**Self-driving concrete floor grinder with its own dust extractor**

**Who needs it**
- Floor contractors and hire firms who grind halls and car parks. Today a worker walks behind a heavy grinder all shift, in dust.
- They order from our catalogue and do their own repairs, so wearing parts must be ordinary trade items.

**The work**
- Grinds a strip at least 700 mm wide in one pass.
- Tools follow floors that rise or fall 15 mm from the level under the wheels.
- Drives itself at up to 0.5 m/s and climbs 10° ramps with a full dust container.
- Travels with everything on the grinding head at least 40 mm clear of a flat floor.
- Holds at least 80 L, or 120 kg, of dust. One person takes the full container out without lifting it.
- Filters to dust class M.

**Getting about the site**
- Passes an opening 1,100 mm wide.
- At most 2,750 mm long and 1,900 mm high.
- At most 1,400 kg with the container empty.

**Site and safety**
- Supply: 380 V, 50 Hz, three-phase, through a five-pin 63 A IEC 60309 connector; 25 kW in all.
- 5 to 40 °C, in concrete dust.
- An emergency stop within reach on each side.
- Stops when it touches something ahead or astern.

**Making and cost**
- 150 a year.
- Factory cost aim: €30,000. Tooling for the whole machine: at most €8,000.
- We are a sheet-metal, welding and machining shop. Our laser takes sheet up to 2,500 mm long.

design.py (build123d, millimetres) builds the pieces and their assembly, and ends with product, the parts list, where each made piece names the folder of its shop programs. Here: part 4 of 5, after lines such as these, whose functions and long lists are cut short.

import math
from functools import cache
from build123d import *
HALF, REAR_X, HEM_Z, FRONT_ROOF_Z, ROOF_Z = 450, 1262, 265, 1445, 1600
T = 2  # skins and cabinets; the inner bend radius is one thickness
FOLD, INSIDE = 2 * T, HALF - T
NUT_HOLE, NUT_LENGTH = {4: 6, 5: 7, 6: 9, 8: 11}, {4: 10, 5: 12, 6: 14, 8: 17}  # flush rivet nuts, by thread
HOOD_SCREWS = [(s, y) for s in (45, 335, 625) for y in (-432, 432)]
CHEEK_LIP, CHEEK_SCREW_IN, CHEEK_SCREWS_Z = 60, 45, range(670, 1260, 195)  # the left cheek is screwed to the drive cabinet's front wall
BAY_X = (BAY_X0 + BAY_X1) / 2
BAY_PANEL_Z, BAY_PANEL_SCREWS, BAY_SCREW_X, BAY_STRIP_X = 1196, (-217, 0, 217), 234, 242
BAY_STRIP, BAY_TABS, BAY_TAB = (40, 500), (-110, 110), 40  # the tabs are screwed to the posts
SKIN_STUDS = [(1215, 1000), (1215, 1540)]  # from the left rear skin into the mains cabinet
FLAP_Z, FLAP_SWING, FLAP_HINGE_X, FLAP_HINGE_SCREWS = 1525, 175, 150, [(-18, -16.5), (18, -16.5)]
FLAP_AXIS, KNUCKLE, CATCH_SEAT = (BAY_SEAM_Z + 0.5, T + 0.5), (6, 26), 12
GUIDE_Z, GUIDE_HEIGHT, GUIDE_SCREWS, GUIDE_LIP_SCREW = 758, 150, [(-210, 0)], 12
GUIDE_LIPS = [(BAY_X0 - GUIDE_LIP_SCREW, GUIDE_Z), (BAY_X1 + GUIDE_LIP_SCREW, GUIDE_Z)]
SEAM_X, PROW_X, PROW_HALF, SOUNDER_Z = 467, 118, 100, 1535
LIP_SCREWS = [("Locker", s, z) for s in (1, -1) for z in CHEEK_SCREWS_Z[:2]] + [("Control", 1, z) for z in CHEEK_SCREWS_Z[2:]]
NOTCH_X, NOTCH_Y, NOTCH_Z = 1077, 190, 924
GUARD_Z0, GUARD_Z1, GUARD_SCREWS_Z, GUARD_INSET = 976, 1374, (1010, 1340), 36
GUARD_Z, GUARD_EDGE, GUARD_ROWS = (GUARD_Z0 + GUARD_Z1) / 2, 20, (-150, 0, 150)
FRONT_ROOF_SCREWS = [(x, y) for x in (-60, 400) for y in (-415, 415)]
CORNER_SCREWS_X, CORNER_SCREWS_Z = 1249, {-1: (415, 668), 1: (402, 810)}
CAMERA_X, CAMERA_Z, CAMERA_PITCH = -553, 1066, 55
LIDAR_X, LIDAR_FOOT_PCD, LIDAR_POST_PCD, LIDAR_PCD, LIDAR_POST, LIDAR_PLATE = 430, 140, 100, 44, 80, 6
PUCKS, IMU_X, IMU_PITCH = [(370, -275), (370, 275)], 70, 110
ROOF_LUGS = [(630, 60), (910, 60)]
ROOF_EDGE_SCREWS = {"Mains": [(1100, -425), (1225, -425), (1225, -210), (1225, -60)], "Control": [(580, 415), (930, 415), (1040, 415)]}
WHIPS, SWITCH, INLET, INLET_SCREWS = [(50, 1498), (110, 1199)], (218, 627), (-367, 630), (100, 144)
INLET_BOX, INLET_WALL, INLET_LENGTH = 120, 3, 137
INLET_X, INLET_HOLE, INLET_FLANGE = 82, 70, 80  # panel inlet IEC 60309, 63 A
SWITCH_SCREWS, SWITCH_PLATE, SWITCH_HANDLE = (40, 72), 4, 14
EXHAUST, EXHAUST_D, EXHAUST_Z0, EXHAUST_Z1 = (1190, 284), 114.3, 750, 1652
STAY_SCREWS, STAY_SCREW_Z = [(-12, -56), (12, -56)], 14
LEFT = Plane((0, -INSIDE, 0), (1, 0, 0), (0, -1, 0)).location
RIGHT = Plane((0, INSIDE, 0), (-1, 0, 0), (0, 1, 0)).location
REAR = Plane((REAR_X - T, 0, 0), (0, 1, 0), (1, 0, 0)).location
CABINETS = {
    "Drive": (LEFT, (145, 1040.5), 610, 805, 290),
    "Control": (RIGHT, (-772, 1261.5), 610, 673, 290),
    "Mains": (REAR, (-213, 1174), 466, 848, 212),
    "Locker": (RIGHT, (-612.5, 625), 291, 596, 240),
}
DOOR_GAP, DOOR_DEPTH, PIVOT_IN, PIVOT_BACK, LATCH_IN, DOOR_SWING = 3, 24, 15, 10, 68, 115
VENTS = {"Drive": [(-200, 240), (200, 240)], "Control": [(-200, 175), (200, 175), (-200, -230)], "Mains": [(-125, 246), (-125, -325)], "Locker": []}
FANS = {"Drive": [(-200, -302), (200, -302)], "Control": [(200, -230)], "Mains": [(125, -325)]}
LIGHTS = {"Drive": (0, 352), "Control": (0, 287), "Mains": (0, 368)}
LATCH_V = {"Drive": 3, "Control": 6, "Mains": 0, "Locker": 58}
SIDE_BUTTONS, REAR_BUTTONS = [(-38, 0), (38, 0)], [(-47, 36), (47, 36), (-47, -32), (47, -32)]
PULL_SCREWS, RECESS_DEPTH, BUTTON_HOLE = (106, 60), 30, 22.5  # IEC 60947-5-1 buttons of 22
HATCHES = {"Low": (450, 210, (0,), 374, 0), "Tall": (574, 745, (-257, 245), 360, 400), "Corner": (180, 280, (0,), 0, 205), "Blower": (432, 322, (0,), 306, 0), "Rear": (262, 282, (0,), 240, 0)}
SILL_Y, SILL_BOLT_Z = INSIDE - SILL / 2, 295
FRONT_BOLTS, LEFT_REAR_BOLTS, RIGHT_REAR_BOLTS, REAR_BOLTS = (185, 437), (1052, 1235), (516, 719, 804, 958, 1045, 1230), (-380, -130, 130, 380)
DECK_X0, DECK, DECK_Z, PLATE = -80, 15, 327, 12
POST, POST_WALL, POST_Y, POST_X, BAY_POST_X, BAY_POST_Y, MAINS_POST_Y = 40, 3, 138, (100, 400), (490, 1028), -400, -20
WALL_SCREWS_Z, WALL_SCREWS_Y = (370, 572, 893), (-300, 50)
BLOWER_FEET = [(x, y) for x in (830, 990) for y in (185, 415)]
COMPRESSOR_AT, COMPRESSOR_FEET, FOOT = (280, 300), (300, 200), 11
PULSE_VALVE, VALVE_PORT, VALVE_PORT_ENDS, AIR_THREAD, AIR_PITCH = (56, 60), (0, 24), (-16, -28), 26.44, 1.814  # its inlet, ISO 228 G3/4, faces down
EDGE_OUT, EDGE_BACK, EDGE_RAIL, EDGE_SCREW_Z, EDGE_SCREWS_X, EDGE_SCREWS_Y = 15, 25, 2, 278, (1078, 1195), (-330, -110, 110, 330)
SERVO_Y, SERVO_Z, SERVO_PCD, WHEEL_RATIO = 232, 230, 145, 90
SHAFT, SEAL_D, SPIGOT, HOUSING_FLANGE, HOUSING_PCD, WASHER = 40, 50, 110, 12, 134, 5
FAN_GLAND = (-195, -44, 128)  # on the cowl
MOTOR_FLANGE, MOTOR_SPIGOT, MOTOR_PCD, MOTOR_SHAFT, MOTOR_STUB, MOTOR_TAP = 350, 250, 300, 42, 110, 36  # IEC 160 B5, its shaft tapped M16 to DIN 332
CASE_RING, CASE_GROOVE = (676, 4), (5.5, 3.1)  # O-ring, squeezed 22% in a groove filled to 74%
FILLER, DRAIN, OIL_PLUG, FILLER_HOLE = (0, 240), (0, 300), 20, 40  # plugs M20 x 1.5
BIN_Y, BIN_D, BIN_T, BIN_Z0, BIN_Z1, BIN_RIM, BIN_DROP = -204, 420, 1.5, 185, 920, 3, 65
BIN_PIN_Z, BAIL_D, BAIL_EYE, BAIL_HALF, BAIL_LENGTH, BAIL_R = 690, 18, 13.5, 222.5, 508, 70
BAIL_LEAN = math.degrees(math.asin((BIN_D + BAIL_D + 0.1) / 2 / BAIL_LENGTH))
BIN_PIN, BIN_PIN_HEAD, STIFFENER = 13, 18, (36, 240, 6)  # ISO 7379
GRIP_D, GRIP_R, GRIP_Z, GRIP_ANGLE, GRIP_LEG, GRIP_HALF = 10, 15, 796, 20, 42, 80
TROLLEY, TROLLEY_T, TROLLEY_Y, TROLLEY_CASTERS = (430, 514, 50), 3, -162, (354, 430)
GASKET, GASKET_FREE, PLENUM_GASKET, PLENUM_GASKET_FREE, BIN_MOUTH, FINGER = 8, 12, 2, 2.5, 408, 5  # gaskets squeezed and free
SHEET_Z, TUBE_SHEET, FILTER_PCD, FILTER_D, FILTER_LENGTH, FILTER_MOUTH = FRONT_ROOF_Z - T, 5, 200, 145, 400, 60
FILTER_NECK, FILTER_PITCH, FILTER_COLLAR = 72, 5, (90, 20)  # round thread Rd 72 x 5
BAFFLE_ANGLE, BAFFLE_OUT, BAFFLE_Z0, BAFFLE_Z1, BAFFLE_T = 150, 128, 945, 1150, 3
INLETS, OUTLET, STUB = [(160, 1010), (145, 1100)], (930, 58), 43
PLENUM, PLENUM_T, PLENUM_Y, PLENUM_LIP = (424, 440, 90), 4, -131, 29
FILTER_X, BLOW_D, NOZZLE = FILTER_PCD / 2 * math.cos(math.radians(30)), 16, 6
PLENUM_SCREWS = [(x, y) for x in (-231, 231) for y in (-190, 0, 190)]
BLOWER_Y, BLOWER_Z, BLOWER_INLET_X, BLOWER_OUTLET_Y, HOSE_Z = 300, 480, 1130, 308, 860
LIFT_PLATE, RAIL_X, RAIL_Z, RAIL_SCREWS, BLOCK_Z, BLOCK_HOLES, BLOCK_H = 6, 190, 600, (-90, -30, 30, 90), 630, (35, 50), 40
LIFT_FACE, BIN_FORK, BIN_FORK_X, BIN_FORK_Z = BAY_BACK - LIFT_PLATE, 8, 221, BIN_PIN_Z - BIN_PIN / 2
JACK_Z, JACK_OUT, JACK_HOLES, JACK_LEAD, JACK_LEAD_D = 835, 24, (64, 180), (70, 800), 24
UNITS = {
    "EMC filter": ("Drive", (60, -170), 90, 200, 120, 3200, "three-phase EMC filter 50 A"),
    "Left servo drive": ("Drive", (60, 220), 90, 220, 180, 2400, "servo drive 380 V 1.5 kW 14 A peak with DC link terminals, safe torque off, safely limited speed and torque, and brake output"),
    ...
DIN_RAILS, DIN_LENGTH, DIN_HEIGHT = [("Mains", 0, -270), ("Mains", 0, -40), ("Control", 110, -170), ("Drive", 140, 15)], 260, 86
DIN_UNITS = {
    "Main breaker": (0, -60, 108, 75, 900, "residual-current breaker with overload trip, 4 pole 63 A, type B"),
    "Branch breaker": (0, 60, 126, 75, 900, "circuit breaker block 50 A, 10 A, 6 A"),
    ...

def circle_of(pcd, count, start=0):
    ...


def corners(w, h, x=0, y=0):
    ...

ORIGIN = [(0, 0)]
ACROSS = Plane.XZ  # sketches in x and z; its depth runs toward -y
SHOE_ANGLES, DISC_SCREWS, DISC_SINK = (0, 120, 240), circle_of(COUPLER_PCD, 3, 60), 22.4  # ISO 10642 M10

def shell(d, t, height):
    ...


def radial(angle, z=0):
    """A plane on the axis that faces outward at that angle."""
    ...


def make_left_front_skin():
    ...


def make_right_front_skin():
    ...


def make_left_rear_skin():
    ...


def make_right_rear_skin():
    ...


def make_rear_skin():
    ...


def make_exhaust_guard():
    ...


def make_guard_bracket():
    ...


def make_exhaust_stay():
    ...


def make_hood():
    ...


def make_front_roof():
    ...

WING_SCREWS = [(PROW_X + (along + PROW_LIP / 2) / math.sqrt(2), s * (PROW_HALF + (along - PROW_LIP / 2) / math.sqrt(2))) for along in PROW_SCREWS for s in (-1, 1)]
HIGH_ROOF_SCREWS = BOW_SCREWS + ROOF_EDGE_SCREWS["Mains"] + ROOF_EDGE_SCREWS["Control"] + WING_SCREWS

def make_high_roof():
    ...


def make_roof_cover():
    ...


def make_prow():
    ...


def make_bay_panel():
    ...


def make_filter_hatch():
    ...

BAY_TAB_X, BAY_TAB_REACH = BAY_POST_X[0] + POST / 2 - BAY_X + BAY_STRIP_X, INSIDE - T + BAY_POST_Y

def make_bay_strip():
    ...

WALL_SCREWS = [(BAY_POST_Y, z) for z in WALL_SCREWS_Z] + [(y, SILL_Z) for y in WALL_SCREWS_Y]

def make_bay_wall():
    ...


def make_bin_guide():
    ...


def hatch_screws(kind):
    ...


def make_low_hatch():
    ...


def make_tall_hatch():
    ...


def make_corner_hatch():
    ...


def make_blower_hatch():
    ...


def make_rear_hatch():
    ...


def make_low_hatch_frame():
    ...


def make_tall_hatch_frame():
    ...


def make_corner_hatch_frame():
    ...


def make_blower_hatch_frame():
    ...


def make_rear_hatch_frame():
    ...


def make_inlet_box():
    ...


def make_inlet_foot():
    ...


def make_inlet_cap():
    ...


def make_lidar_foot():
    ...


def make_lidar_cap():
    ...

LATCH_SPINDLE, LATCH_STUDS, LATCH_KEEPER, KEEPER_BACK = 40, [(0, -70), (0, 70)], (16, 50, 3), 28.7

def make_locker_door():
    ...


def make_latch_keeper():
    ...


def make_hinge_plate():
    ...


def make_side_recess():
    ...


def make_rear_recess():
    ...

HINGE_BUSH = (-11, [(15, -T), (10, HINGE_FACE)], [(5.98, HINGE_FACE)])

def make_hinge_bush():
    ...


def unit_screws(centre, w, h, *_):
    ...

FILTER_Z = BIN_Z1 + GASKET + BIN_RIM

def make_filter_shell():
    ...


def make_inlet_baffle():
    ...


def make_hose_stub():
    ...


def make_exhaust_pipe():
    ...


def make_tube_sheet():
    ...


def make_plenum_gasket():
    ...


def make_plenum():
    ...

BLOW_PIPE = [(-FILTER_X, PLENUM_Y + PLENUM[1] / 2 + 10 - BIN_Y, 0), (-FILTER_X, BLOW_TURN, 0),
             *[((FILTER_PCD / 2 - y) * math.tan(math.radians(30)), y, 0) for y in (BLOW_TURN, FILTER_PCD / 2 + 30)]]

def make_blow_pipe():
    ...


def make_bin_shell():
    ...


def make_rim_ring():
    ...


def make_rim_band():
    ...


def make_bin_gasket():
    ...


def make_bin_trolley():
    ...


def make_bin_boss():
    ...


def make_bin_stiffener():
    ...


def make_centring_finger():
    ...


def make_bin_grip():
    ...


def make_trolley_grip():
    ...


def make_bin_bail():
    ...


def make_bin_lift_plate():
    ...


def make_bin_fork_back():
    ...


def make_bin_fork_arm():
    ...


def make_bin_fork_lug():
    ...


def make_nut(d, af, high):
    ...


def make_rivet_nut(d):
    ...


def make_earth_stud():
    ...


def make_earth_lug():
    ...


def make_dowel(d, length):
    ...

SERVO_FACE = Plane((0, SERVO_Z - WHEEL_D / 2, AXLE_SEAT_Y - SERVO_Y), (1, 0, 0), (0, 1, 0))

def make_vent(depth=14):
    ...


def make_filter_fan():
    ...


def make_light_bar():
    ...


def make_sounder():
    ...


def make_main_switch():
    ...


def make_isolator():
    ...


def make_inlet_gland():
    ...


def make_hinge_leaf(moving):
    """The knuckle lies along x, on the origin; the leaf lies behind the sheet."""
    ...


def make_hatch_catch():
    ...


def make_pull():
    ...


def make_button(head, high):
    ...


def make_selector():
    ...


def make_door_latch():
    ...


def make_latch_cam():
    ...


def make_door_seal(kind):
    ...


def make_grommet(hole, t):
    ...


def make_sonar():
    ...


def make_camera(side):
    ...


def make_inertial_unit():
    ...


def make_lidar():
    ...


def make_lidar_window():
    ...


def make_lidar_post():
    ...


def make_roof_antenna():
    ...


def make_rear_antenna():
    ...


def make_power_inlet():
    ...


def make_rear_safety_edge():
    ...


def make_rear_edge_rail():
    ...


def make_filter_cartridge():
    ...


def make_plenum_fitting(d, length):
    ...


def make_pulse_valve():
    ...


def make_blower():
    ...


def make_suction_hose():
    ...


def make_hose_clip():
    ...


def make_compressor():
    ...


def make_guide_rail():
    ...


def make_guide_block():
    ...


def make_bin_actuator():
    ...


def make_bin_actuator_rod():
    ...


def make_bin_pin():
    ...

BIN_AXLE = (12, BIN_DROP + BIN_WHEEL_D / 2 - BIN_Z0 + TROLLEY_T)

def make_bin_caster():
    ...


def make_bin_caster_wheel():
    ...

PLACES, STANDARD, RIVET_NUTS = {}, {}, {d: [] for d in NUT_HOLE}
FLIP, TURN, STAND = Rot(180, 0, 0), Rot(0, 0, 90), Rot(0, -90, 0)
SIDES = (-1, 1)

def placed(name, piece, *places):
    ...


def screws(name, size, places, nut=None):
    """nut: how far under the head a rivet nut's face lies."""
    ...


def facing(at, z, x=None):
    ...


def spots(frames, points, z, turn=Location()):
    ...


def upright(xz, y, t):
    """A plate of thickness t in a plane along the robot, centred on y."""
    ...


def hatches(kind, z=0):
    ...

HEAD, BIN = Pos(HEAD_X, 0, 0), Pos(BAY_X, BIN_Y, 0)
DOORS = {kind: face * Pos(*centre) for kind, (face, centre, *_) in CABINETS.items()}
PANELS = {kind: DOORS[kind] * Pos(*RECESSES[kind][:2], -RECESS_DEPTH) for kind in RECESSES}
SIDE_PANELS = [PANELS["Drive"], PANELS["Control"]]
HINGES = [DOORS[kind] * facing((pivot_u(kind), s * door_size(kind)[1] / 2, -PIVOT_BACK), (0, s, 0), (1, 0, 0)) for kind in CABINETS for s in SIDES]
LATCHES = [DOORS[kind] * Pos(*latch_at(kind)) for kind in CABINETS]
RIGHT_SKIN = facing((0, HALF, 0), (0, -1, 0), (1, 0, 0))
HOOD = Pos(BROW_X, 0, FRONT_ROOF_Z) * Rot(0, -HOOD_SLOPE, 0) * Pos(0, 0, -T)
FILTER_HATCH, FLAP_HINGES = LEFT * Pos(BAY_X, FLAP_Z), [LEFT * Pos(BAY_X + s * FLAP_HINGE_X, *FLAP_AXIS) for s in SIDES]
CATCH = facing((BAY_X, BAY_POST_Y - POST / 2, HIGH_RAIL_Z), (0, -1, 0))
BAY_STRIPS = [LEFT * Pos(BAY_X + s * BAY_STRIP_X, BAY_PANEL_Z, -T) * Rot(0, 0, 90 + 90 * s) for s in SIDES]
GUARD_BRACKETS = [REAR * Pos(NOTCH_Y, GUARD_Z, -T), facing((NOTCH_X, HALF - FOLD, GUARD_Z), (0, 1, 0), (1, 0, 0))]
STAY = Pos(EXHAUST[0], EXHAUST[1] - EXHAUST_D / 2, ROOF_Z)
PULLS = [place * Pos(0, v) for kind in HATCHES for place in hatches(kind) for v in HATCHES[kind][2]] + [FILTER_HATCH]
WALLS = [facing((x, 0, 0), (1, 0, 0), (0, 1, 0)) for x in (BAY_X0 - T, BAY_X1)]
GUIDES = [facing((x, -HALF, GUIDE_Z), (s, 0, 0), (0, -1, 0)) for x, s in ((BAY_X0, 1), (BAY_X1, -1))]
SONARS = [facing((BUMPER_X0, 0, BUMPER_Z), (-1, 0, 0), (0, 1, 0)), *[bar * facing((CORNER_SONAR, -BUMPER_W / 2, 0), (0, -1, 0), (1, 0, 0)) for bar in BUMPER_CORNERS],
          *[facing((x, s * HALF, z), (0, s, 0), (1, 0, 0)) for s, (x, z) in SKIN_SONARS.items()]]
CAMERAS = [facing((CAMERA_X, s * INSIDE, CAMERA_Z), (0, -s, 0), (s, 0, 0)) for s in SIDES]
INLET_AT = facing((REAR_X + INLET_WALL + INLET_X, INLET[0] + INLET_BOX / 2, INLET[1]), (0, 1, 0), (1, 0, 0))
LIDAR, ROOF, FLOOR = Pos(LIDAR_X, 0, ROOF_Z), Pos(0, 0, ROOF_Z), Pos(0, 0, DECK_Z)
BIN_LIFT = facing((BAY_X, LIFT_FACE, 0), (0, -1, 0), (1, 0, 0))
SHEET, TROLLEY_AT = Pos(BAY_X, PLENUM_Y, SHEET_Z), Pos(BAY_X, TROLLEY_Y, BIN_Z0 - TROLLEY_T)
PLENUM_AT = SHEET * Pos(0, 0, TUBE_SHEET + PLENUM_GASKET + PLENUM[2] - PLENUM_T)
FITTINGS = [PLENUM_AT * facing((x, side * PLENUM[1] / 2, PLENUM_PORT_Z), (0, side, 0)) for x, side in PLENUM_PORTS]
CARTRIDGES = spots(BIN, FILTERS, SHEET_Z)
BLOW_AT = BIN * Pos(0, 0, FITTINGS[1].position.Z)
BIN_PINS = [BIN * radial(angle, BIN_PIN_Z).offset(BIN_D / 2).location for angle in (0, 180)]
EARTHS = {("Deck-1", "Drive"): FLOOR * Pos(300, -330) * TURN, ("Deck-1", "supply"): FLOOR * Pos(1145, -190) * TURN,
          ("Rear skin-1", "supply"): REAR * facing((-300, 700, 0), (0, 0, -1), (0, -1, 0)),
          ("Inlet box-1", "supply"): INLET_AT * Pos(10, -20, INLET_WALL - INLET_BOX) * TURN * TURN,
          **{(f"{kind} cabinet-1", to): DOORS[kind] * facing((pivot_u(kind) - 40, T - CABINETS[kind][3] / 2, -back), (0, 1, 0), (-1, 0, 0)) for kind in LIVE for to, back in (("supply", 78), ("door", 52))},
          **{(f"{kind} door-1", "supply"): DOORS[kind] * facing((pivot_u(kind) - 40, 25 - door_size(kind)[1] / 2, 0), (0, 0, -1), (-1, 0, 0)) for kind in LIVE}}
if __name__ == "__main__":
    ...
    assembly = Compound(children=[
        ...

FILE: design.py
        *placed("Locker door", make_locker_door(), DOORS["Locker"]),  # Locker door
        *placed("Drive door seal", make_door_seal("Drive"), DOORS["Drive"] * Pos(0, 0, T - DOOR_DEPTH)),  # Drive door seal
        *placed("Control door seal", make_door_seal("Control"), DOORS["Control"] * Pos(0, 0, T - DOOR_DEPTH)),  # Control door seal
        *placed("Mains door seal", make_door_seal("Mains"), DOORS["Mains"] * Pos(0, 0, T - DOOR_DEPTH)),  # Mains door seal
        *placed("Locker door seal", make_door_seal("Locker"), DOORS["Locker"] * Pos(0, 0, T - DOOR_DEPTH)),  # Locker door seal
        *placed("Hinge bush", make_hinge_bush(), *HINGES),  # Hinge bush
        *placed("Hinge plate", make_hinge_plate(), *spots(HINGES, ORIGIN, DOOR_GAP, FLIP)),  # Hinge plate
        *placed("Hinge pin", make_dowel(6, 16), *spots(HINGES, ORIGIN, HINGE_BUSH[0] - 0.1)),  # Hinge pin
        *placed("Door latch", make_door_latch(), *LATCHES),  # Door latch
        *placed("Latch cam", make_latch_cam(), *spots(LATCHES, [(0, LATCH_SPINDLE)], 0)),  # Latch cam
        *placed("Latch stud", make_dowel(4, 12), *spots(LATCHES, LATCH_STUDS, T, FLIP)),  # Latch stud
        *placed("Latch nut", make_nut(4, 7, 5), *spots(LATCHES, LATCH_STUDS, -4, FLIP)),  # Latch nut
        *placed("Latch keeper", make_latch_keeper(), *[DOORS[kind] * Pos(-CABINETS[kind][2] / 2, LATCH_V[kind] + LATCH_SPINDLE, -KEEPER_BACK) for kind in CABINETS]),  # Latch keeper
        *placed("Vent", make_vent(), *[place for kind in VENTS for place in spots(DOORS[kind], VENTS[kind], 0)]),  # Vent
        *placed("Filter fan", make_filter_fan(), *[place for kind in FANS for place in spots(DOORS[kind], FANS[kind], 0)]),  # Filter fan
        *placed("Light bar", make_light_bar(), *[DOORS[kind] * Pos(*at) for kind, at in LIGHTS.items()]),  # Light bar
        *placed("Side recess", make_side_recess(), *SIDE_PANELS),  # Side recess
        *placed("Rear recess", make_rear_recess(), PANELS["Mains"]),  # Rear recess
        *placed("Emergency stop button", make_button(40, 32), *spots(SIDE_PANELS, SIDE_BUTTONS[:1], T)),  # Emergency stop button
        *placed("Reset button", make_button(24, 16), *spots(SIDE_PANELS, SIDE_BUTTONS[1:], T)),  # Reset button
        *placed("Start button", make_button(26, 16), *spots(PANELS["Mains"], REAR_BUTTONS[:2], T)),  # Start button
        *placed("Selector", make_selector(), *spots(PANELS["Mains"], REAR_BUTTONS[2:], T)),  # Selector
        *placed("Panel nut", make_nut(22, 27, 5), *spots(SIDE_PANELS, SIDE_BUTTONS, 0, FLIP), *spots(PANELS["Mains"], REAR_BUTTONS, 0, FLIP), *spots(FITTINGS, ORIGIN, -PLENUM_T, FLIP)),  # Panel nut
        *placed("Bin lift plate", make_bin_lift_plate(), BIN_LIFT * Pos(0, 0, -LIFT_PLATE)),  # Bin lift plate
        *placed("Lift plate grommet", make_grommet(JACK_LEAD_D, LIFT_PLATE), BIN_LIFT * Pos(*JACK_LEAD, -LIFT_PLATE)),  # Lift plate grommet
        *screws("Lift plate screw", "ISO7380 M6x20", spots(BIN_LIFT, [(x - BAY_X, z) for x in BAY_POST_X for z in WALL_SCREWS_Z], 0), nut=LIFT_PLATE),  # Lift plate screw
        *placed("Guide rail", make_guide_rail(), *spots(BIN_LIFT, [(s * RAIL_X, RAIL_Z) for s in SIDES], 0)),  # Guide rail
        *screws("Guide rail screw", "ISO4762 M6x20", spots(PLACES["Guide rail"], [(0, v) for v in RAIL_SCREWS], 14)),  # Guide rail screw
        *placed("Guide block", make_guide_block(), *spots(BIN_LIFT, [(s * RAIL_X, BLOCK_Z) for s in SIDES], 0)),  # Guide block
        *screws("Guide block screw", "ISO4762 M6x16", spots(PLACES["Guide block"], corners(*BLOCK_HOLES), BLOCK_H + BIN_FORK)),  # Guide block screw
        *placed("Bin fork back", make_bin_fork_back(), BIN_LIFT * Pos(0, BLOCK_Z, BLOCK_H)),  # Bin fork back
        *placed("Bin fork arm", make_bin_fork_arm(), *[facing((BAY_X + x, BIN_Y, BIN_FORK_Z), (1, 0, 0), (0, 1, 0)) for x in (BIN_FORK_X, -BIN_FORK_X - BIN_FORK)]),  # Bin fork arm
        *placed("Bin fork lug", make_bin_fork_lug(), Pos(BAY_X, LIFT_FACE - JACK_OUT, BIN_FORK_Z - BIN_FORK)),  # Bin fork lug
        *placed("Bin actuator", make_bin_actuator(), BIN_LIFT * Pos(0, JACK_Z)),  # Bin actuator
        *placed("Bin actuator rod", make_bin_actuator_rod(), Pos(BAY_X, LIFT_FACE - JACK_OUT, BIN_FORK_Z)),  # Bin actuator rod
        *screws("Bin actuator screw", "ISO7380 M6x12", spots(BIN_LIFT, corners(*JACK_HOLES, 0, JACK_Z), 6)),  # Bin actuator screw
        *screws("Rod screw, thread lock", "ISO4762 M8x20", [Pos(BAY_X, LIFT_FACE - JACK_OUT, BIN_FORK_Z - BIN_FORK) * FLIP]),  # Rod screw, thread lock
        *placed("Bin trolley", make_bin_trolley(), TROLLEY_AT),  # Bin trolley
        *placed("Bin shell", make_bin_shell(), BIN * Pos(0, 0, BIN_Z0)),  # Bin shell
        *placed("Rim ring", make_rim_ring(), BIN * Pos(0, 0, BIN_Z1 - BIN_RIM), BIN * Pos(0, 0, BIN_Z1 + GASKET)),  # Rim ring
        *placed("Bin boss", make_bin_boss(), *BIN_PINS),  # Bin boss
        *placed("Bin stiffener", make_bin_stiffener(), *spots(BIN_PINS, ORIGIN, math.sqrt((BIN_D / 2 - BIN_T) ** 2 - (STIFFENER[0] / 2) ** 2) - BIN_D / 2, FLIP)),  # Bin stiffener
        *placed("Bin pin", make_bin_pin(), *spots(BIN_PINS, ORIGIN, 3)),  # Bin pin
        *placed("Bin grip", make_bin_grip(), BIN * Pos(0, 0, GRIP_Z)),  # Bin grip
        *placed("Trolley grip", make_trolley_grip(), TROLLEY_AT * Pos(0, -TROLLEY[1] / 2, -22)),  # Trolley grip
        *placed("Bin bail", make_bin_bail(), BIN * Pos(0, 0, BIN_PIN_Z) * Rot(90 - BAIL_LEAN, 0, 0)),  # Bin bail
        *placed("Bin caster", make_bin_caster(), *spots(TROLLEY_AT, corners(*TROLLEY_CASTERS), 0)),  # Bin caster
        *placed("Bin caster wheel", make_bin_caster_wheel(), *[place * Pos(0, *BIN_AXLE) * STAND for place in PLACES["Bin caster"]]),  # Bin caster wheel
        *screws("Bin caster screw", "ISO7380 M8x16", spots(TROLLEY_AT, corners(*TROLLEY_CASTERS), TROLLEY_T)),  # Bin caster screw
        *placed("Bin gasket", make_bin_gasket(), BIN * Pos(0, 0, BIN_Z1 + (GASKET - GASKET_FREE) / 2)),  # Bin gasket
        *placed("Rim band", make_rim_band(), BIN * Pos(0, 0, BIN_Z1)),  # Rim band
        *placed("Filter shell", make_filter_shell(), BIN * Pos(0, 0, FILTER_Z)),  # Filter shell
        *placed("Inlet baffle", make_inlet_baffle(), BIN * Pos(0, 0, BAFFLE_Z1) * Rot(0, 0, BAFFLE_ANGLE)),  # Inlet baffle
        *placed("Centring finger", make_centring_finger(), *[BIN * Rot(0, 0, angle) * upright((0, FILTER_Z), 0, FINGER) for angle in (30, 150, 270)]),  # Centring finger
        *placed("Hose stub", make_hose_stub(), *[BIN * radial(angle, z).offset(BIN_D / 2 - 5).location for angle, z in INLETS], Pos(*OUTLET, SHEET_Z) * FLIP),  # Hose stub
        *placed("Tube sheet", make_tube_sheet(), SHEET),  # Tube sheet
        *placed("Filter collar", shell(FILTER_COLLAR[0], (FILTER_COLLAR[0] - FILTER_NECK) / 2, FILTER_COLLAR[1]), *spots(CARTRIDGES, ORIGIN, 0, FLIP)),  # Filter collar
        *placed("Filter cartridge", make_filter_cartridge(), *CARTRIDGES),  # Filter cartridge
        *placed("Plenum gasket", make_plenum_gasket(), SHEET * Pos(0, 0, TUBE_SHEET)),  # Plenum gasket
        *placed("Plenum", make_plenum(), PLENUM_AT),  # Plenum
        *screws("Plenum screw", "ISO4762 M6x20", spots(SHEET, PLENUM_SCREWS, TUBE_SHEET + PLENUM_GASKET + PLENUM_T)),  # Plenum screw
        *placed("Pulse valve", make_pulse_valve(), FITTINGS[1]),  # Pulse valve
        *placed("Relief valve", make_plenum_fitting(50, 55), FITTINGS[2]),  # Relief valve
        *placed("Blow pipe", make_blow_pipe(), BLOW_AT),  # Blow pipe
        *placed("Blow pipe plug", make_dowel(BLOW_D - 2 * T - 0.3, 6), BLOW_AT * facing(BLOW_PIPE[3], Vector(BLOW_PIPE[2]) - BLOW_PIPE[3])),  # Blow pipe plug
        *placed("Pressure switch", make_plenum_fitting(40, 45), FITTINGS[0]),  # Pressure switch
        *placed("Blower", make_blower(), FLOOR),  # Blower
        *placed("Suction hose", make_suction_hose(), Location()),  # Suction hose
        *placed("Hose clip", make_hose_clip(), Pos(*OUTLET, SHEET_Z - 28), upright((BLOWER_INLET_X, BLOWER_Z), 142, 0)),  # Hose clip
        *placed("Exhaust pipe", make_exhaust_pipe(), Pos(*EXHAUST, EXHAUST_Z0)),  # Exhaust pipe
        *screws("Exhaust screw", "ISO7380 M6x10", [facing((EXHAUST[0], EXHAUST[1] + EXHAUST_D / 2, EXHAUST_Z0 + 25), (0, 1, 0))]),  # Exhaust screw
        *placed("Exhaust stay", make_exhaust_stay(), STAY),  # Exhaust stay
        *screws("Stay screw", "ISO7380 M5x12", [*spots(STAY, STAY_SCREWS, T), STAY * facing((0, -T, STAY_SCREW_Z), (0, -1, 0))], nut=T),  # Stay screw
        *placed("Compressor", make_compressor(), FLOOR * Pos(*COMPRESSOR_AT)),  # Compressor
        *screws("Foot screw", "ISO4762 M8x20", spots(FLOOR, BLOWER_FEET + corners(*COMPRESSOR_FEET, *COMPRESSOR_AT), FOOT)),  # Foot screw
        *placed("Bay wall", make_bay_wall(), *WALLS),  # Bay wall
        *screws("Bay wall screw", "ISO7380 M6x16", spots(WALLS[0], WALL_SCREWS, T) + spots(WALLS[1], WALL_SCREWS, 0, FLIP), nut=T),  # Bay wall screw
        *placed("Bin guide", make_bin_guide(), *GUIDES),  # Bin guide
        *screws("Bin guide screw", "ISO7380 M4x12", spots(GUIDES, GUIDE_SCREWS, T), nut=T),  # Bin guide screw
        *screws("Guide lip screw", "ISO7380 M4x16", spots(LEFT, GUIDE_LIPS, 3 * T), nut=2 * T),  # Guide lip screw
        *placed("Left front skin", make_left_front_skin(), LEFT),  # Left front skin
        *placed("Left rear skin", make_left_rear_skin(), LEFT),  # Left rear skin
        *placed("Right front skin", make_right_front_skin(), RIGHT_SKIN),  # Right front skin
        *placed("Right rear skin", make_right_rear_skin(), RIGHT_SKIN),  # Right rear skin
        *placed("Rear skin", make_rear_skin(), REAR),  # Rear skin
        *screws("Sill screw", "ISO7380 M8x20", [face * Pos(s * u, SILL_BOLT_Z, T) for face, s, row in ((LEFT, 1, FRONT_BOLTS + LEFT_REAR_BOLTS), (RIGHT, -1, FRONT_BOLTS + RIGHT_REAR_BOLTS), (REAR, 1, REAR_BOLTS)) for u in row], nut=T),  # Sill screw
        *screws("Corner screw", "ISO7380 M5x12", [facing((CORNER_SCREWS_X, s * HALF, z), (0, s, 0)) for s in SIDES for z in CORNER_SCREWS_Z[s]], nut=T),  # Corner screw
        *screws("Cheek screw", "ISO7380 M6x16", [DOORS["Drive"] * facing((-CABINETS["Drive"][2] / 2 - T, z - CABINETS["Drive"][1][1], -CHEEK_SCREW_IN), (-1, 0, 0)) for z in CHEEK_SCREWS_Z], nut=T),  # Cheek screw
        *screws("Skin lip screw", "ISO7380 M6x16", [DOORS[kind] * facing((s * (CABINETS[kind][2] / 2 + T), z - CABINETS[kind][1][1], -CHEEK_SCREW_IN), (s, 0, 0)) for kind, s, z in LIP_SCREWS], nut=T),  # Skin lip screw
        *placed("Skin stud", make_dowel(4, 12), *spots(LEFT, SKIN_STUDS, T, FLIP)),  # Skin stud
        *placed("Skin spacer", shell(12, 3.85, T), *spots(LEFT, SKIN_STUDS, 0, FLIP), *spots(LEFT, GUIDE_LIPS, T)),  # Skin spacer
        *placed("Skin nut", make_nut(4, 7, 5), *spots(LEFT, SKIN_STUDS, -2 * T, FLIP)),  # Skin nut
        *placed("Bay strip", make_bay_strip(), *BAY_STRIPS),  # Bay strip
        *screws("Bay strip screw", "ISO7380 M6x16", [strip * facing((BAY_TAB_X + T, v, -BAY_TAB_REACH), (1, 0, 0)) for strip in BAY_STRIPS for v in BAY_TABS], nut=T),  # Bay strip screw
        *placed("Bay panel", make_bay_panel(), LEFT * Pos(BAY_X, 0)),  # Bay panel
        *placed("Filter hatch", make_filter_hatch(), FILTER_HATCH),  # Filter hatch
        *placed("Fixed hinge leaf", make_hinge_leaf(False), *FLAP_HINGES),  # Fixed hinge leaf
        *placed("Moving hinge leaf", make_hinge_leaf(True), *FLAP_HINGES),  # Moving hinge leaf
        *screws("Hinge leaf screw", "ISO7380 M4x8", spots(FLAP_HINGES, FLAP_HINGE_SCREWS, T - FLAP_AXIS[1])),  # Hinge leaf screw
        *placed("Hatch catch", make_hatch_catch(), CATCH),  # Hatch catch
        *screws("Catch screw", "ISO4762 M5x25", spots(CATCH, ORIGIN, CATCH_SEAT), nut=CATCH_SEAT),  # Catch screw
        *screws("Bay panel screw", "ISO7380 M5x12", spots(LEFT, [(BAY_X + s * BAY_SCREW_X, BAY_PANEL_Z + v) for s in SIDES for v in BAY_PANEL_SCREWS], T), nut=T),  # Bay panel screw
        *placed("Low hatch", make_low_hatch(), *hatches("Low")),  # Low hatch
        *placed("Low hatch frame", make_low_hatch_frame(), *hatches("Low", -T)),  # Low hatch frame
        *placed("Tall hatch", make_tall_hatch(), *hatches("Tall")),  # Tall hatch
        *placed("Tall hatch frame", make_tall_hatch_frame(), *hatches("Tall", -T)),  # Tall hatch frame
        *placed("Corner hatch", make_corner_hatch(), *hatches("Corner")),  # Corner hatch
        *placed("Corner hatch frame", make_corner_hatch_frame(), *hatches("Corner", -T)),  # Corner hatch frame
        *placed("Blower hatch", make_blower_hatch(), *hatches("Blower")),  # Blower hatch
        *placed("Blower hatch frame", make_blower_hatch_frame(), *hatches("Blower", -T)),  # Blower hatch frame
        *placed("Rear hatch", make_rear_hatch(), *hatches("Rear")),  # Rear hatch
        *placed("Rear hatch frame", make_rear_hatch_frame(), *hatches("Rear", -T)),  # Rear hatch frame
        *screws("Hatch screw", "ISO7380 M4x12", [place for kind in HATCHES for place in spots(hatches(kind), hatch_screws(kind), T)], nut=T),  # Hatch screw
        *placed("Pull", make_pull(), *PULLS),  # Pull
        *screws("Pull screw", "ISO7380 M4x12", spots(PULLS, corners(*PULL_SCREWS), T + 2), nut=2),  # Pull screw
        *placed("Exhaust guard", make_exhaust_guard(), REAR * Pos(NOTCH_Y, GUARD_Z0)),  # Exhaust guard
        *placed("Guard bracket", make_guard_bracket(), *GUARD_BRACKETS),  # Guard bracket
        *screws("Guard bracket screw", "ISO7380 M5x12", [bracket * facing((T, z - GUARD_Z, FOLD - GUARD_INSET), (1, 0, 0)) for bracket in GUARD_BRACKETS for z in GUARD_SCREWS_Z], nut=T),  # Guard bracket screw
        *screws("Guard screw", "ISO7380 M4x12", spots(GUARD_BRACKETS, [(GUARD_EDGE, v) for v in GUARD_ROWS], 2 * T), nut=T),  # Guard screw
        *placed("Hood", make_hood(), HOOD),  # Hood
        *screws("Hood screw", "ISO7380 M5x12", spots(HOOD, [(-s, y) for s, y in HOOD_SCREWS], T), nut=T),  # Hood screw
        *placed("Front roof", make_front_roof(), Pos(0, 0, FRONT_ROOF_Z - T)),  # Front roof
        *screws("Front roof screw", "ISO7380 M5x12", spots(Location(), FRONT_ROOF_SCREWS, FRONT_ROOF_Z), nut=T),  # Front roof screw
        *placed("Inertial unit", make_inertial_unit(), Pos(IMU_X, 0, FRONT_ROOF_Z)),  # Inertial unit
        *screws("Inertial unit screw", "ISO7380 M5x8", spots(Location(), [(IMU_X, s * IMU_PITCH / 2) for s in SIDES], FRONT_ROOF_Z - T, FLIP)),  # Inertial unit screw
        *placed("High roof", make_high_roof(), Pos(0, 0, ROOF_Z - T)),  # High roof
        *screws("High roof screw", "ISO7380 M5x12", spots(ROOF, HIGH_ROOF_SCREWS, 0), nut=T),  # High roof screw
        *placed("Roof cover", make_roof_cover(), *spots(ROOF, ROOF_LUGS, 0)),  # Roof cover
        *screws("Roof cover screw", "ISO7380 M4x12", spots(PLACES["Roof cover"], [(-24, 0), (24, 0)], T), nut=T),  # Roof cover screw
        *placed("Prow", make_prow(), facing((PROW_X + T, 0, FRONT_ROOF_Z), (-1, 0, 0), (0, -1, 0))),  # Prow
        *placed("Sounder", make_sounder(), facing((PROW_X + T, 0, SOUNDER_Z), (-1, 0, 0), (0, -1, 0))),  # Sounder
        *placed("Lidar foot", make_lidar_foot(), LIDAR),  # Lidar foot
        *placed("Lidar", make_lidar(), LIDAR * Pos(0, 0, LIDAR_PLATE)),  # Lidar
        *placed("Lidar window", make_lidar_window(), LIDAR * Pos(0, 0, LIDAR_PLATE)),  # Lidar window
        *placed("Lidar post", make_lidar_post(), *spots(LIDAR, circle_of(LIDAR_POST_PCD, 3), LIDAR_PLATE)),  # Lidar post
        *placed("Lidar cap", make_lidar_cap(), LIDAR * Pos(0, 0, LIDAR_PLATE + LIDAR_POST)),  # Lidar cap
        *screws("Lidar screw", "ISO7380 M4x12", spots(LIDAR, circle_of(LIDAR_PCD, 3), 0, FLIP) + spots(LIDAR, circle_of(LIDAR_POST_PCD, 3), LIDAR_POST + 2 * LIDAR_PLATE)),  # Lidar screw
        *screws("Lidar foot screw", "ISO4762 M4x16", spots(LIDAR, circle_of(LIDAR_FOOT_PCD, 3, 180), LIDAR_PLATE), nut=LIDAR_PLATE),  # Lidar foot screw
        *placed("Roof antenna", make_roof_antenna(), *spots(ROOF, PUCKS, 0)),  # Roof antenna
        *placed("Rear antenna", make_rear_antenna(), *spots(REAR, WHIPS, T)),  # Rear antenna
        *placed("Antenna nut", make_nut(12, 18, 6), *spots(ROOF, PUCKS, -T, FLIP), *spots(REAR, WHIPS, 0, FLIP)),  # Antenna nut
        *placed("Sonar", make_sonar(), *SONARS),  # Sonar
        *screws("Sonar screw", "ISO7380 M4x12", spots(SONARS, [(-18, 0), (18, 0)], 3), nut=3),  # Sonar screw
        *placed("Left camera", make_camera(1), CAMERAS[0]),  # Left camera
        *placed("Right camera", make_camera(-1), CAMERAS[1]),  # Right camera
        *screws("Camera screw", "ISO7380 M5x8", spots(CAMERAS, [(0, s * CAMERA_PITCH / 2) for s in SIDES], -T, FLIP)),  # Camera screw
        *placed("Inlet foot", make_inlet_foot(), REAR * Pos(*INLET, T)),  # Inlet foot
        *placed("Inlet box", make_inlet_box(), Pos(REAR_X + INLET_WALL, *INLET)),  # Inlet box
        *placed("Inlet cap", make_inlet_cap(), REAR * Pos(*INLET, T + INLET_WALL + INLET_LENGTH)),  # Inlet cap
        *placed("Inlet gland", make_inlet_gland(), REAR * Pos(*INLET, T) * FLIP),  # Inlet gland
        *placed("Power inlet", make_power_inlet(), INLET_AT),  # Power inlet
        *screws("Inlet screw", "ISO7380 M5x16", spots(INLET_AT, corners(INLET_FLANGE, INLET_FLANGE), 5), nut=5),  # Inlet screw
        *screws("Inlet foot screw", "ISO7380 M5x16", spots(REAR, corners(*INLET_SCREWS, *INLET), T + INLET_WALL), nut=INLET_WALL),  # Inlet foot screw
        *placed("Main switch", make_main_switch(), REAR * Pos(*SWITCH)),  # Main switch
        *placed("Isolator", make_isolator(), REAR * Pos(*SWITCH)),  # Isolator
        *screws("Isolator screw", "ISO7380 M4x12", spots(REAR, corners(*SWITCH_SCREWS, *SWITCH), T + SWITCH_PLATE)),  # Isolator screw
        *placed("Rear safety edge", make_rear_safety_edge(), Pos(0, 0, EDGE_SCREW_Z)),  # Rear safety edge
        *placed("Rear edge rail", make_rear_edge_rail(), Pos(0, 0, EDGE_SCREW_Z)),  # Rear edge rail
        *screws("Edge rail screw", "ISO7380 M4x16", [face * Pos(s * u, EDGE_SCREW_Z, T + EDGE_RAIL) for face, s, row in ((LEFT, 1, EDGE_SCREWS_X), (RIGHT, -1, EDGE_SCREWS_X), (REAR, 1, EDGE_SCREWS_Y)) for u in row], nut=T + EDGE_RAIL),  # Edge rail screw
        *placed("Earth stud", make_earth_stud(), *EARTHS.values()),  # Earth stud
        *placed("Earth lug", make_earth_lug(), *EARTHS.values()),  # Earth lug
        *placed("Earth nut", make_nut(6, 10, 7), *spots(EARTHS.values(), ORIGIN, 2)),  # Earth nut
        *placed("Rivet nut M4", make_rivet_nut(4), *[place for _, place in RIVET_NUTS[4]]),  # Rivet nut M4
        *placed("Rivet nut M5", make_rivet_nut(5), *[place for _, place in RIVET_NUTS[5]]),  # Rivet nut M5
        *placed("Rivet nut M6", make_rivet_nut(6), *[place for _, place in RIVET_NUTS[6]]),  # Rivet nut M6
        *placed("Rivet nut M8", make_rivet_nut(8), *[place for _, place in RIVET_NUTS[8]]),  # Rivet nut M8
    ])

    def every(*names):
        return [f"{name}-{k + 1}" for name in names for k in range(len(PLACES[name]))]

    def share(k, count, *names):
        """The copies that belong to the k-th of so many like assemblies."""
        return [copy for name in names for size in [len(PLACES[name]) // count] for copy in every(name)[k * size:(k + 1) * size]]

    def place_of(copy):
        name, _, number = copy.rpartition("-")
        return PLACES[name][int(number) - 1]

    def point(place, *at):
        return [round(v, 3) for v in (place * Pos(*at)).position]

    def way(place, *axis):
        return [round(v, 6) for v in (place * Pos(*(axis or (0, 0, 1)))).position - place.position]

    def made(material, finish, *names):
        return {name: {"folder": name.lower().replace(" ", "_"), "material": material, "finish": finish} for name in names}

    def bought(what, finish, grams, *threads, **more):
        return {"bought": what, "finish": finish, "grams": grams, **({"threads": [t for group in threads for t in group]} if threads else {}), **more}

    def thread(d, places, z0, z1, plane=Plane.XY, male=False, pitch=None):
        return [{"male": male, "d": d, "pitch": pitch or {4: 0.7, 5: 0.8, 6: 1, 8: 1.25, 10: 1.5, 16: 2}[d], "from": point(plane.location, u, v, z0), "to": point(plane.location, u, v, z1)} for u, v in places]

    def join(kind, these, those):
        """Joins copy to copy; the shorter list is spread evenly over the longer."""
        these, those = ([c] if isinstance(c, str) else c for c in (these, those))
        count = max(len(these), len(those))
        return [[these[k * len(these) // count], those[k * len(those) // count], kind] for k in range(count)]

    def put(copies, source, travel):
        return [{"put": [copies] if isinstance(copies, str) else copies, "from": list(source), "travel": travel}]

    def seat(copies, travel=60, *axis):
        """Each copy goes in along its own z, or along that axis of its own."""
        ways = {}
        for copy in copies:
            ways.setdefault(tuple(way(place_of(copy), *axis)), []).append(copy)
        return [step for source, some in ways.items() for step in put(some, source, travel)]

    def group(name, first, steps, source, travel):
        return [{"group": name, "steps": [{"put": [first] if isinstance(first, str) else first}, *steps]}, *put("@" + name, source, travel)]

    def hinge(name, on, moves, place, **more):
        return {"name": name, "type": "hinge", "on": on, "moves": moves, "at": point(place, 0, 0, 0), "axis": way(place), **more}

    UP, DOWN, AHEAD, BEHIND, PORT, STARBOARD = (0, 0, 1), (0, 0, -1), (-1, 0, 0), (1, 0, 0), (0, -1, 0), (0, 1, 0)
    HANDS, S235, DC01 = ("left", "right"), "mild steel S235", "steel DC01"
    WHITE, GREY, DARK = "#f4f4f2 paint", "#a4a5a3 paint", "#555658 paint"
    MOTOR = "induction motor IEC 160L B5, 380 V 15 kW 28 A, 1460 rpm, 98 N m, with thermistor and separate fan 380 V 0.5 A"
    SERVO = "servo motor 130 frame, 380 V 1.5 kW, 3000 rpm, 4.8 N m, with absolute encoder and 5 N m spring brake with hand release"
    REDUCER = "hollow-shaft bevel reducer 90:1, bore 40, 450 N m running and 900 N m peak"
    JACK = "self-locking screw actuator 24 V, 12 kN moving and 24 kN held, stroke 80, with driver, potentiometer, limit switches, slotted eye, and disc-spring pack 500 N/mm x 40 with travel sensor"
    BIN_JACK = "self-locking screw actuator 24 V 3 kN, stroke 100, with driver, potentiometer, limit switches and force cut-off"
    CASTER, BIN_CASTER = "spring-loaded swivel caster 200 x 50, 500 kg, plate 135 x 110", "caster 56 x 24, 60 kg, M8 socket"
    GUIDE, LATCH, SCANNER = "profile rail HGR25 with block HGH25HA", "lever cam latch for cabinets, with adjustable ramped cam", "360 degree lidar 24 V 10 W, Ethernet"
    EDGE = "pressure-sensitive safety edge, 8k2, on its rail"
    FLAP_HINGE = "steel torque hinge 50 wide, 0.7 N m, one leaf tapped and one to weld on"
    BALL, HUB_BALL = "ball bearing 6208-2RS C3, 40 x 80 x 18", "ball bearing 6024-2RS C3, 120 x 180 x 28"
    BARREL = thread(22, ORIGIN, 0, -14, male=True, pitch=1)
    STUD = thread(12, ORIGIN, 0, -14, male=True, pitch=1)

    pieces = {
        **made(S235, GREY, "Deck", "Left front sill", "Left rear sill", "Right sill", "Cross member", "Rear cross member", "Spine", "Axle cheek", "Caster pad", "Pivot lug",
               "Lift tower", "Low post", "High post", "Brace", "Roof rail", "Tie", "Roof bow", "Ledge", "Lift arm", "Yoke beam", "Yoke horn", "Top plate", "Shroud", "Head lug",
               "Dust port", "Bin lift plate", "Bin fork back", "Bin fork arm", "Bin fork lug", "Latch keeper", "Tube sheet", "Hose stub", "Exhaust pipe", "Plenum", "Blow pipe", "Hinge plate"),
        **made(S235, "#c4c4c2 paint", "Bin trolley", "Rim ring", "Rim band", "Bin stiffener", "Centring finger", "Inlet baffle", "Bin grip", "Trolley grip"),
        **made("structural steel S355", "#c4c4c2 paint", "Bin boss"),
        **made(DC01, "#c4c4c2 paint", "Bin shell", "Filter shell"),
        **made(S235, WHITE, "Bumper rail", "Bumper side", "Bumper corner", "Bumper front", "Inlet foot", "Inlet box", "Inlet cap", "Skirt rim"),
        **made(DC01, WHITE, "Left front skin", "Left rear skin", "Right front skin", "Right rear skin", "Rear skin", "Bay wall", "Bay strip", "Bay panel", "Filter hatch",
               "Exhaust guard", "Guard bracket", "Hood", "Front roof", "High roof", "Roof cover", "Prow", *[f"{kind} hatch" for kind in HATCHES], *[f"{kind} door" for kind in CABINETS]),
        **made(DC01, GREY, "Side recess", "Rear recess", "Bin guide", *[f"{kind} hatch frame" for kind in HATCHES], *[f"{kind} cabinet" for kind in CABINETS]),
        **made(DC01, DARK, "Skirt", "Exhaust stay"),
        **made(S235, "#2c2c2e paint", "Bin bail"),
        **made(S235, "zinc steel", "Hub cap", "End washer", "Pinion washer", "Pin keeper", "Tool plate"),
        **made(S235, "steel", "Hinge bush"),  # coated with its door, its bore and face masked
        **made("galvanised steel DX51D", "zinc steel", "Drive backplate", "Control backplate", "Mains backplate"),
        **made("steel C45", "blackened steel", "Bearing housing", "Bearing spacer", "Motor hub", "Hub spacer", "Carrier hub", "Lift pin"),
        **made("alloy steel 42CrMo4", "blackened steel", "Stub axle", "Spindle"),
        **made("alloy steel 42CrMo4", "steel", "Inner shaft", "Inner gear", "Spindle gear", "Motor pinion", "Ring gear"),
        **made("aluminium 6061-T6", "aluminium", "Carrier lid", "Lidar foot", "Lidar cap"),
        **made("aluminium A356", "aluminium", "Gear case"),
        **made("rubber EPDM", "black rubber", "Plenum gasket"),
        **made("FR4", "green plastic", "IO board"),
        **STANDARD,
        **{f"Rivet nut M{d}": bought(f"knurled flush rivet nut M{d}", "zinc steel", d * d // 10, thread(d, ORIGIN, -d, -length)) for d, length in NUT_LENGTH.items()},
        "Latch stud": {"bought": "STUD M4x12"},
        "Latch nut": {"bought": "ISO10511 M4"},
        "Skin stud": {"bought": "STUD M4x12"},
        "Skin nut": {"bought": "ISO10511 M4"},
        "Skin spacer": bought("spacer washer 12 x 4.3 x 2", "zinc steel", 2),
        "Shoe pin": {"bought": "ISO2338 8x16"},
        "Shoe magnet": bought("neodymium pot magnet 20 x 10, 150 N", "zinc steel", 24),
        "Fixed hinge leaf": bought(FLAP_HINGE, WHITE, 36, thread(4, FLAP_HINGE_SCREWS, -FLAP_AXIS[1], -FLAP_AXIS[1] - 4), material=S235),
        "Moving hinge leaf": bought(FLAP_HINGE, WHITE, 35, material=S235),
        "Hatch catch": bought("magnetic catch 25 x 28, 40 N", "black plastic", 30),
        "Bumper plug": bought("ribbed tube plug 60 x 30 x 2 with a cable hole", "black plastic", 14, material="LDPE"),
        "Blanking plug": bought("rubber blanking plug for a hole of 40", "black rubber", 10, material="rubber EPDM"),
        "Case seal": {"bought": "ORING {}x{}".format(*CASE_RING), "material": "rubber NBR"},
        "Filler plug": bought("filler plug M20 x 1.5 with filtered breather valve and sealing ring", "brass", 60, thread(OIL_PLUG, ORIGIN, 0, -10, male=True, pitch=1.5)),
        "Drain plug": bought("magnetic drain plug M20 x 1.5 with sealing ring", "zinc steel", 55, thread(OIL_PLUG, ORIGIN, 0, -10, male=True, pitch=1.5)),
        "Earth nut": {"bought": "ISO7040 M6"},
        "Earth stud": bought("flanged earthing weld stud M6 x 12", "copper", 4, thread(6, ORIGIN, 2, 12, male=True)),
        "Earth lug": bought("crimp ring terminal M6 for 10 mm2", "copper", 4),
        "Skirt spacer": bought("flanged spacer sleeve 10 x 6.4 x 16, flange 16", "zinc steel", 8),
        "Hinge pin": {"bought": "ISO2338 6x16"},
        "Cabinet standoff": {"bought": "STANDOFF M6x20"},
        "Board standoff": {"bought": "STANDOFF M3x10"},
        "Bearing outer ring": bought(BALL, "steel", 260),
        "Bearing inner ring": bought(BALL, "steel", 110),
        "Bearing circlip": bought("circlip DIN 472, 80 x 2.5", "blackened steel", 22, material="spring steel", flexible=True),
        "Hub bearing outer ring": bought(HUB_BALL, "steel", 1100),
        "Hub bearing inner ring": bought(HUB_BALL, "steel", 550),
        "Lip seal": bought("rotary shaft seal 50 x 80 x 8 with dust lip", "black rubber", 35, material="rubber NBR"),
        "Hub felt": bought("oiled felt ring 184 x 206 x 5", "#b8b0a0 plastic", 12, material="felt"),  # squeezed to 4, it keeps dust out of the hub bearings
        "Shaft cap": bought("end cap seal 80 x 8", "black rubber", 40, material="rubber NBR"),
        "Axle key": bought("parallel key DIN 6885 A 12 x 8 x 70", "steel", 51),
        "Gear key": bought("parallel key DIN 6885 A 12 x 8 x 28", "steel", 19),
        "Spindle key": bought("parallel key DIN 6885 A 12 x 8 x 40", "steel", 28),
        "Drive wheel": bought("drive wheel 300 x 100, solid rubber tyre on a steel centre, 800 kg", "#4c4a48 plastic", 19000),
        "Wheel reducer": bought(REDUCER, DARK, 13000, thread(10, circle_of(HOUSING_PCD, 4, 45), PLATE, PLATE + 22), thread(8, circle_of(SERVO_PCD, 4, 45), 0, -18, SERVO_FACE)),
        "Reducer output": bought(REDUCER, "steel", 1800),
        "Reducer input": bought(REDUCER, "steel", 200),
        "Wheel servo": bought(SERVO, "black paint", 8500),
        "Servo rotor": bought(SERVO, "steel", 2500),
        "Caster plate": bought(CASTER, "zinc steel", 1400),
        "Caster fork": bought(CASTER, "#dcdce6 paint", 3600),
        "Caster wheel": bought(CASTER, "#e4e4f0 plastic", 1600),
        "Antistatic strap": bought("conductive rubber earthing strap 40 x 3", "#dcdce4 plastic", 60, material="rubber"),
        "Grinding motor": bought(MOTOR, "#2e2f31 paint", 88000),
        "Motor cowl": bought(MOTOR, "#47484a paint", 7000, thread(20, [FAN_GLAND[::2]], -FAN_GLAND[1], -FAN_GLAND[1] - 10, ACROSS, pitch=1.5)),
        "Motor rotor": bought(MOTOR, "steel", 35000, thread(16, ORIGIN, -MOTOR_STUB, MOTOR_TAP - MOTOR_STUB)),
        "Rubber coupler": bought("flexible disc coupler 150 x 25 with a pilot and six bonded steel bushes", "black plastic", 900, thread(10, DISC_SCREWS, 0, 20)),
        "Diamond shoe": bought("metal-bond diamond grinding shoe, trapezoid, 30 grit, three pin holes, for magnetic plates", "#1f7a68 paint", 260, material=S235),
        "Skirt brush": bought("nylon strip brush 15 high", "black plastic", 350),
        "Skirt seal": bought("self-adhesive rubber lip seal 28 x 11", "black rubber", 330, material="rubber EPDM"),
        "Arm bush": bought("solid bronze bush ISO 4379, 20 x 26 x 20", "bronze", 38, material="phosphor bronze"),
        "Arm washer": bought("shim washer DIN 988, 20 x 28 x 2", "steel", 5),
        "Lift actuator": bought(JACK, DARK, 12500),
        "Lift rod": bought(JACK, "steel", 3000),
        "Front safety edge": bought("front " + EDGE, "black rubber", 800, material="rubber EPDM"),
        "Rear safety edge": bought("rear " + EDGE, "black rubber", 380, material="rubber EPDM"),
        "Rear edge rail": bought("rear " + EDGE, "aluminium", 300),
        "Vent": bought("clip-in filter vent 116 x 116", "#eeeeec plastic", 90, material="ABS"),
        "Filter fan": bought("clip-in filter fan 116 x 116, 24 V 5 W", "#eeeeec plastic", 240, material="ABS"),
        "Light bar": bought("clip-in LED status bar 24 V 2 W", "#22d82c plastic", 25, material="PC"),
        "Sounder": bought("clip-in sounder 24 V 3 W", "#9a9aa0 plastic", 160, material="ABS"),
        "Main switch": bought("padlockable rotary handle for the isolator", "black plastic", 90, material="PA6"),
        "Isolator": bought("load-break isolator IEC 60947-3, 4 pole 380 V 63 A, in an insulating IP65 box with earth terminal and cable glands", "#d0d0cc plastic", 1100, thread(4, corners(*SWITCH_SCREWS), 0, -9)),
        "Cable entry": bought("clip-in cable entry frame with brush seal and strain relief", "black plastic", 40, material="PA6"),
        "Grommet": bought("rubber grommet for a hole of 60", "black rubber", 8, material="rubber EPDM"),
        "Lift plate grommet": bought("rubber grommet for a hole of 24", "black rubber", 4, material="rubber EPDM"),
        "Pull": bought("recessed pull 122 x 76", "#eeeeec plastic", 35, material="ABS"),
        **{f"{kind} door seal": bought(f"self-adhesive sponge seal, angle section, for the {kind.lower()} door", "black rubber", 45, material="foam") for kind in CABINETS},
        "Door latch": bought(LATCH, "#c8c8d8 paint", 240),
        "Latch cam": bought(LATCH, "#c8c8d8 paint", 130),
        "Emergency stop button": bought("emergency stop button 22 mm, two NC contacts", "#d81e28 plastic", 70, BARREL),
        "Reset button": bought("push button 22 mm, blue, 24 V", "#2a7fd0 plastic", 35, BARREL),
        "Start button": bought("push button 22 mm, green, 24 V", "#1faa3c plastic", 35, BARREL),
        "Selector": bought("selector switch 22 mm, 24 V", "chrome", 45, BARREL),
        "Panel nut": bought("panel nut M22 x 1", "zinc steel", 9, thread(22, ORIGIN, 0, 5, pitch=1)),
        "Antenna nut": bought("panel nut M12 x 1", "zinc steel", 8, thread(12, ORIGIN, 0, 6, pitch=1)),
        "Roof antenna": bought("puck antenna 4G, M12 stud", "#303034 plastic", 50, STUD),
        "Rear antenna": bought("angled WLAN antenna, M12 stud", "black plastic", 50, STUD),
        "Lidar": bought(SCANNER, "aluminium", 450, thread(4, circle_of(LIDAR_PCD, 3), 0, 10)),
        "Lidar window": bought(SCANNER, "#202028 plastic", 200),
        "Lidar post": bought("hexagon spacer M4 x 80, male and female", "stainless steel", 26, thread(4, ORIGIN, LIDAR_POST, LIDAR_POST - 10), thread(4, ORIGIN, 0, -6, male=True)),
        "Inertial unit": bought("inertial measurement unit 24 V 2 W, RS-485", "#dcdcdc paint", 600, thread(5, [(0, s * IMU_PITCH / 2) for s in SIDES], 0, 10)),
        "Sonar": bought("ultrasonic range sensor 24 V, RS-485", "#707070 plastic", 30),
        **{f"{hand} camera": bought(f"obstacle camera 24 V 4 W on its {hand.lower()} bracket", "black paint", 450, thread(5, [(0, s * CAMERA_PITCH / 2) for s in SIDES], 0, 8)) for hand in ("Left", "Right")},
        "Power inlet": bought("panel inlet IEC 60309, five pins, 380 V 63 A, with a twin earth terminal", "#b02838 plastic", 520),
        "Inlet gland": bought("click-in cable gland for a hole of 32, IP68", "black plastic", 35, material="PA6"),
        "Fan gland": bought("cable gland M20 x 1.5, nickel-plated brass", "chrome", 40, thread(20, ORIGIN, 0, -6, male=True, pitch=1.5)),
        "DIN rail": bought("top-hat rail 35 x 7.5 x 270", "zinc steel", 95),
        "Inverter": bought("frequency inverter 380 V 18.5 kW 38 A with brake chopper, DC link terminals and safe torque off, gasketed for through-wall mounting, with its own IP54 fan", "#3a3d42 plastic", 12500),
        "Braking resistor": bought("enclosed braking resistor 32 ohm 1.5 kW with thermal switch", "#3a3d42 plastic", 3800),
        **{name: bought(unit[-1], "#3a3d42 plastic", unit[-2]) for name, unit in UNITS.items()},
        **{name: bought(unit[-1], "#d0d0cc plastic", unit[-2], material="PA6 V0") for name, unit in DIN_UNITS.items()},
        "Filter cartridge": bought("pleated polyester filter cartridge 145 x 400, 0.8 m2, class M, neck Rd 72 x 5 with gasket", "white plastic", 1400,
                                   thread(FILTER_NECK, ORIGIN, -2, -FILTER_COLLAR[1], male=True, pitch=FILTER_PITCH)),
        "Filter collar": bought("weld-on collar Rd 72 x 5 for filter cartridges", "steel", 360, thread(FILTER_NECK, ORIGIN, 0, FILTER_COLLAR[1], pitch=FILTER_PITCH), material=S235),
        "Pulse valve": bought("pulse-jet solenoid valve G3/4, 24 V 10 W, with a bulkhead compression outlet for tube of 16", "aluminium", 380,
                              thread(AIR_THREAD, [VALVE_PORT], *VALVE_PORT_ENDS[::-1], Plane.YZ, pitch=AIR_PITCH), BARREL),
        "Relief valve": bought("vacuum relief valve, opens at 200 mbar", "brass", 300, BARREL),
        "Blow pipe plug": bought("weld-in steel plug for tube 16 x 2", "steel", 5),
        "Pressure switch": bought("filter pressure switch 24 V", "black plastic", 80, BARREL),
        "Blower": bought("side-channel blower 380 V 2.2 kW, 300 m3/h, with outlet elbow", DARK, 34000, thread(6, [(EXHAUST[0], EXHAUST_Z0 - DECK_Z + 25)], -EXHAUST[1] - 55, -EXHAUST[1] - 45, ACROSS)),
        "Suction hose": bought("antistatic suction hose, bore 50", "#404040 plastic", 900, material="TPU", flexible=True),
        "Hose clip": bought("worm-drive hose clip DIN 3017, 50 to 70", "stainless steel", 25, flexible=True),
        "Compressor": bought("oil-free compressor 230 V 550 W on a 5 L receiver with a G3/4 outlet, 6 bar", DARK, 19000),
        "Guide rail": bought(GUIDE, "steel", 740),
        "Guide block": bought(GUIDE, "steel", 690, thread(6, corners(*BLOCK_HOLES), BLOCK_H, BLOCK_H - 10)),
        "Bin gasket": bought("self-adhesive sponge strip 10 x 12", "black rubber", 25, material="foam"),
        "Bin actuator": bought(BIN_JACK, DARK, 1600),
        "Bin actuator rod": bought(BIN_JACK, "steel", 280, thread(8, ORIGIN, 0, 16)),
        "Bin pin": bought("shoulder screw ISO 7379 13 x 20, M10", "blackened steel", 47, thread(10, ORIGIN, 0, -16, male=True)),
        "Bin caster": bought(BIN_CASTER, DARK, 220, thread(8, ORIGIN, 0, -16)),
        "Bin caster wheel": bought(BIN_CASTER, "black plastic", 65),
    }

    def door_fittings(k, kind):
        """What is welded to a door, what clips into it, and its buttons with their nuts."""
        if kind == "Locker":
            return [], [], [], []
        owners = [owner for table in (VENTS, FANS) for owner in table for _ in table[owner]]
        clipped = [copy for copy, owner in zip(every("Vent", "Filter fan"), owners) if owner == kind] + share(k, 3, "Light bar")
        if kind == "Mains":
            return every("Rear recess"), clipped, every("Start button", "Selector"), every("Panel nut")[4:8]
        return share(k, 2, "Side recess"), clipped, share(k, 2, "Emergency stop button", "Reset button"), every("Panel nut")[2 * k:2 * k + 2]

    def shaft_set(k):
        return share(k, 8, "Bearing inner ring", "Bearing spacer", "End washer", "End screw, thread lock")

    # The pieces that each kind of screw finds its rivet nuts in
    NUT_HOSTS = {
        "Strap screw": "Rear cross member-1", "Skirt screw": "Shroud-1", "Locker screw": "Locker cabinet-1", "Inlet screw": "Inlet box-1",
        "Corner screw": "Rear skin-1", "Inlet foot screw": "Rear skin-1", "Roof cover screw": "High roof-1", "Lidar foot screw": "High roof-1",
        "Unit screw": [f"{unit[0]} backplate-1" for unit in UNITS.values() for _ in unit_screws(*unit[1:])],
        "DIN rail screw": [f"{rail[0]} backplate-1" for rail in DIN_RAILS],
        "Lift plate screw": every("High post")[1::2],
        "Bay wall screw": ["High post-1", "Cross member-2", "High post-3", "Cross member-3"],
        "Bin guide screw": every("Bay wall"), "Bay panel screw": every("Bay strip"), "Bay strip screw": every("High post")[::2],
        "High roof screw": ["Roof bow-1"] * 3 + ["Roof bow-2"] * 3 + [f"{kind} cabinet-1" for kind, row in ROOF_EDGE_SCREWS.items() for _ in row] + ["Prow-1"] * len(WING_SCREWS),
        "Stay screw": ["High roof-1", "High roof-1", "Exhaust pipe-1"], "Inverter screw": "Drive cabinet-1", "Cheek screw": "Drive cabinet-1", "Catch screw": "Tie-3",
        "Skin lip screw": [f"{kind} cabinet-1" for kind, *_ in LIP_SCREWS],
        "Edge rail screw": every("Left rear sill", "Right sill") + every("Rear cross member") * 2,
        "Sill screw": every("Left front sill", "Left rear sill") + every("Right sill") * 4 + every("Rear cross member") * 2,
        "Hatch screw": [copy for kind in HATCHES for copy in every(f"{kind} hatch frame") for _ in hatch_screws(kind)],
        "Pull screw": [copy for kind in HATCHES for copy in every(f"{kind} hatch") for _ in HATCHES[kind][2]] + every("Filter hatch"),
        "Guard bracket screw": every("Rear skin", "Control cabinet"), "Guard screw": every("Guard bracket"),
        "Guide lip screw": every("Left front skin", "Left rear skin"), "Hood screw": every("Left front skin", "Right front skin") * 3,
        "Front roof screw": every("Drive cabinet", "Right front skin") * 2,
        "Sonar screw": every("Bumper front", "Bumper corner", "Left rear skin", "Right rear skin"),
    }
    RIVETED = [pair for screw, hosts in NUT_HOSTS.items()
               for pair in join("crimp", [f"Rivet nut M{d}-{k + 1}" for d, nuts in RIVET_NUTS.items() for k, (name, _) in enumerate(nuts) if name == screw], hosts)]
    EARTH_SET, EARTHED = ("Earth stud", "Earth lug", "Earth nut"), [host for host, _ in EARTHS]

    def hardware(*hosts):
        """The steps that put rivet nuts and earth points into these pieces."""
        earths = [step for name in EARTH_SET for step in seat([copy for copy, host in zip(every(name), EARTHED) if host in hosts], 20)]
        return seat([nut for nut, host, _ in RIVETED if host in hosts], 20) + earths

    PIN_SET = ("Lift pin", "Pin keeper", "Keeper screw, thread lock")
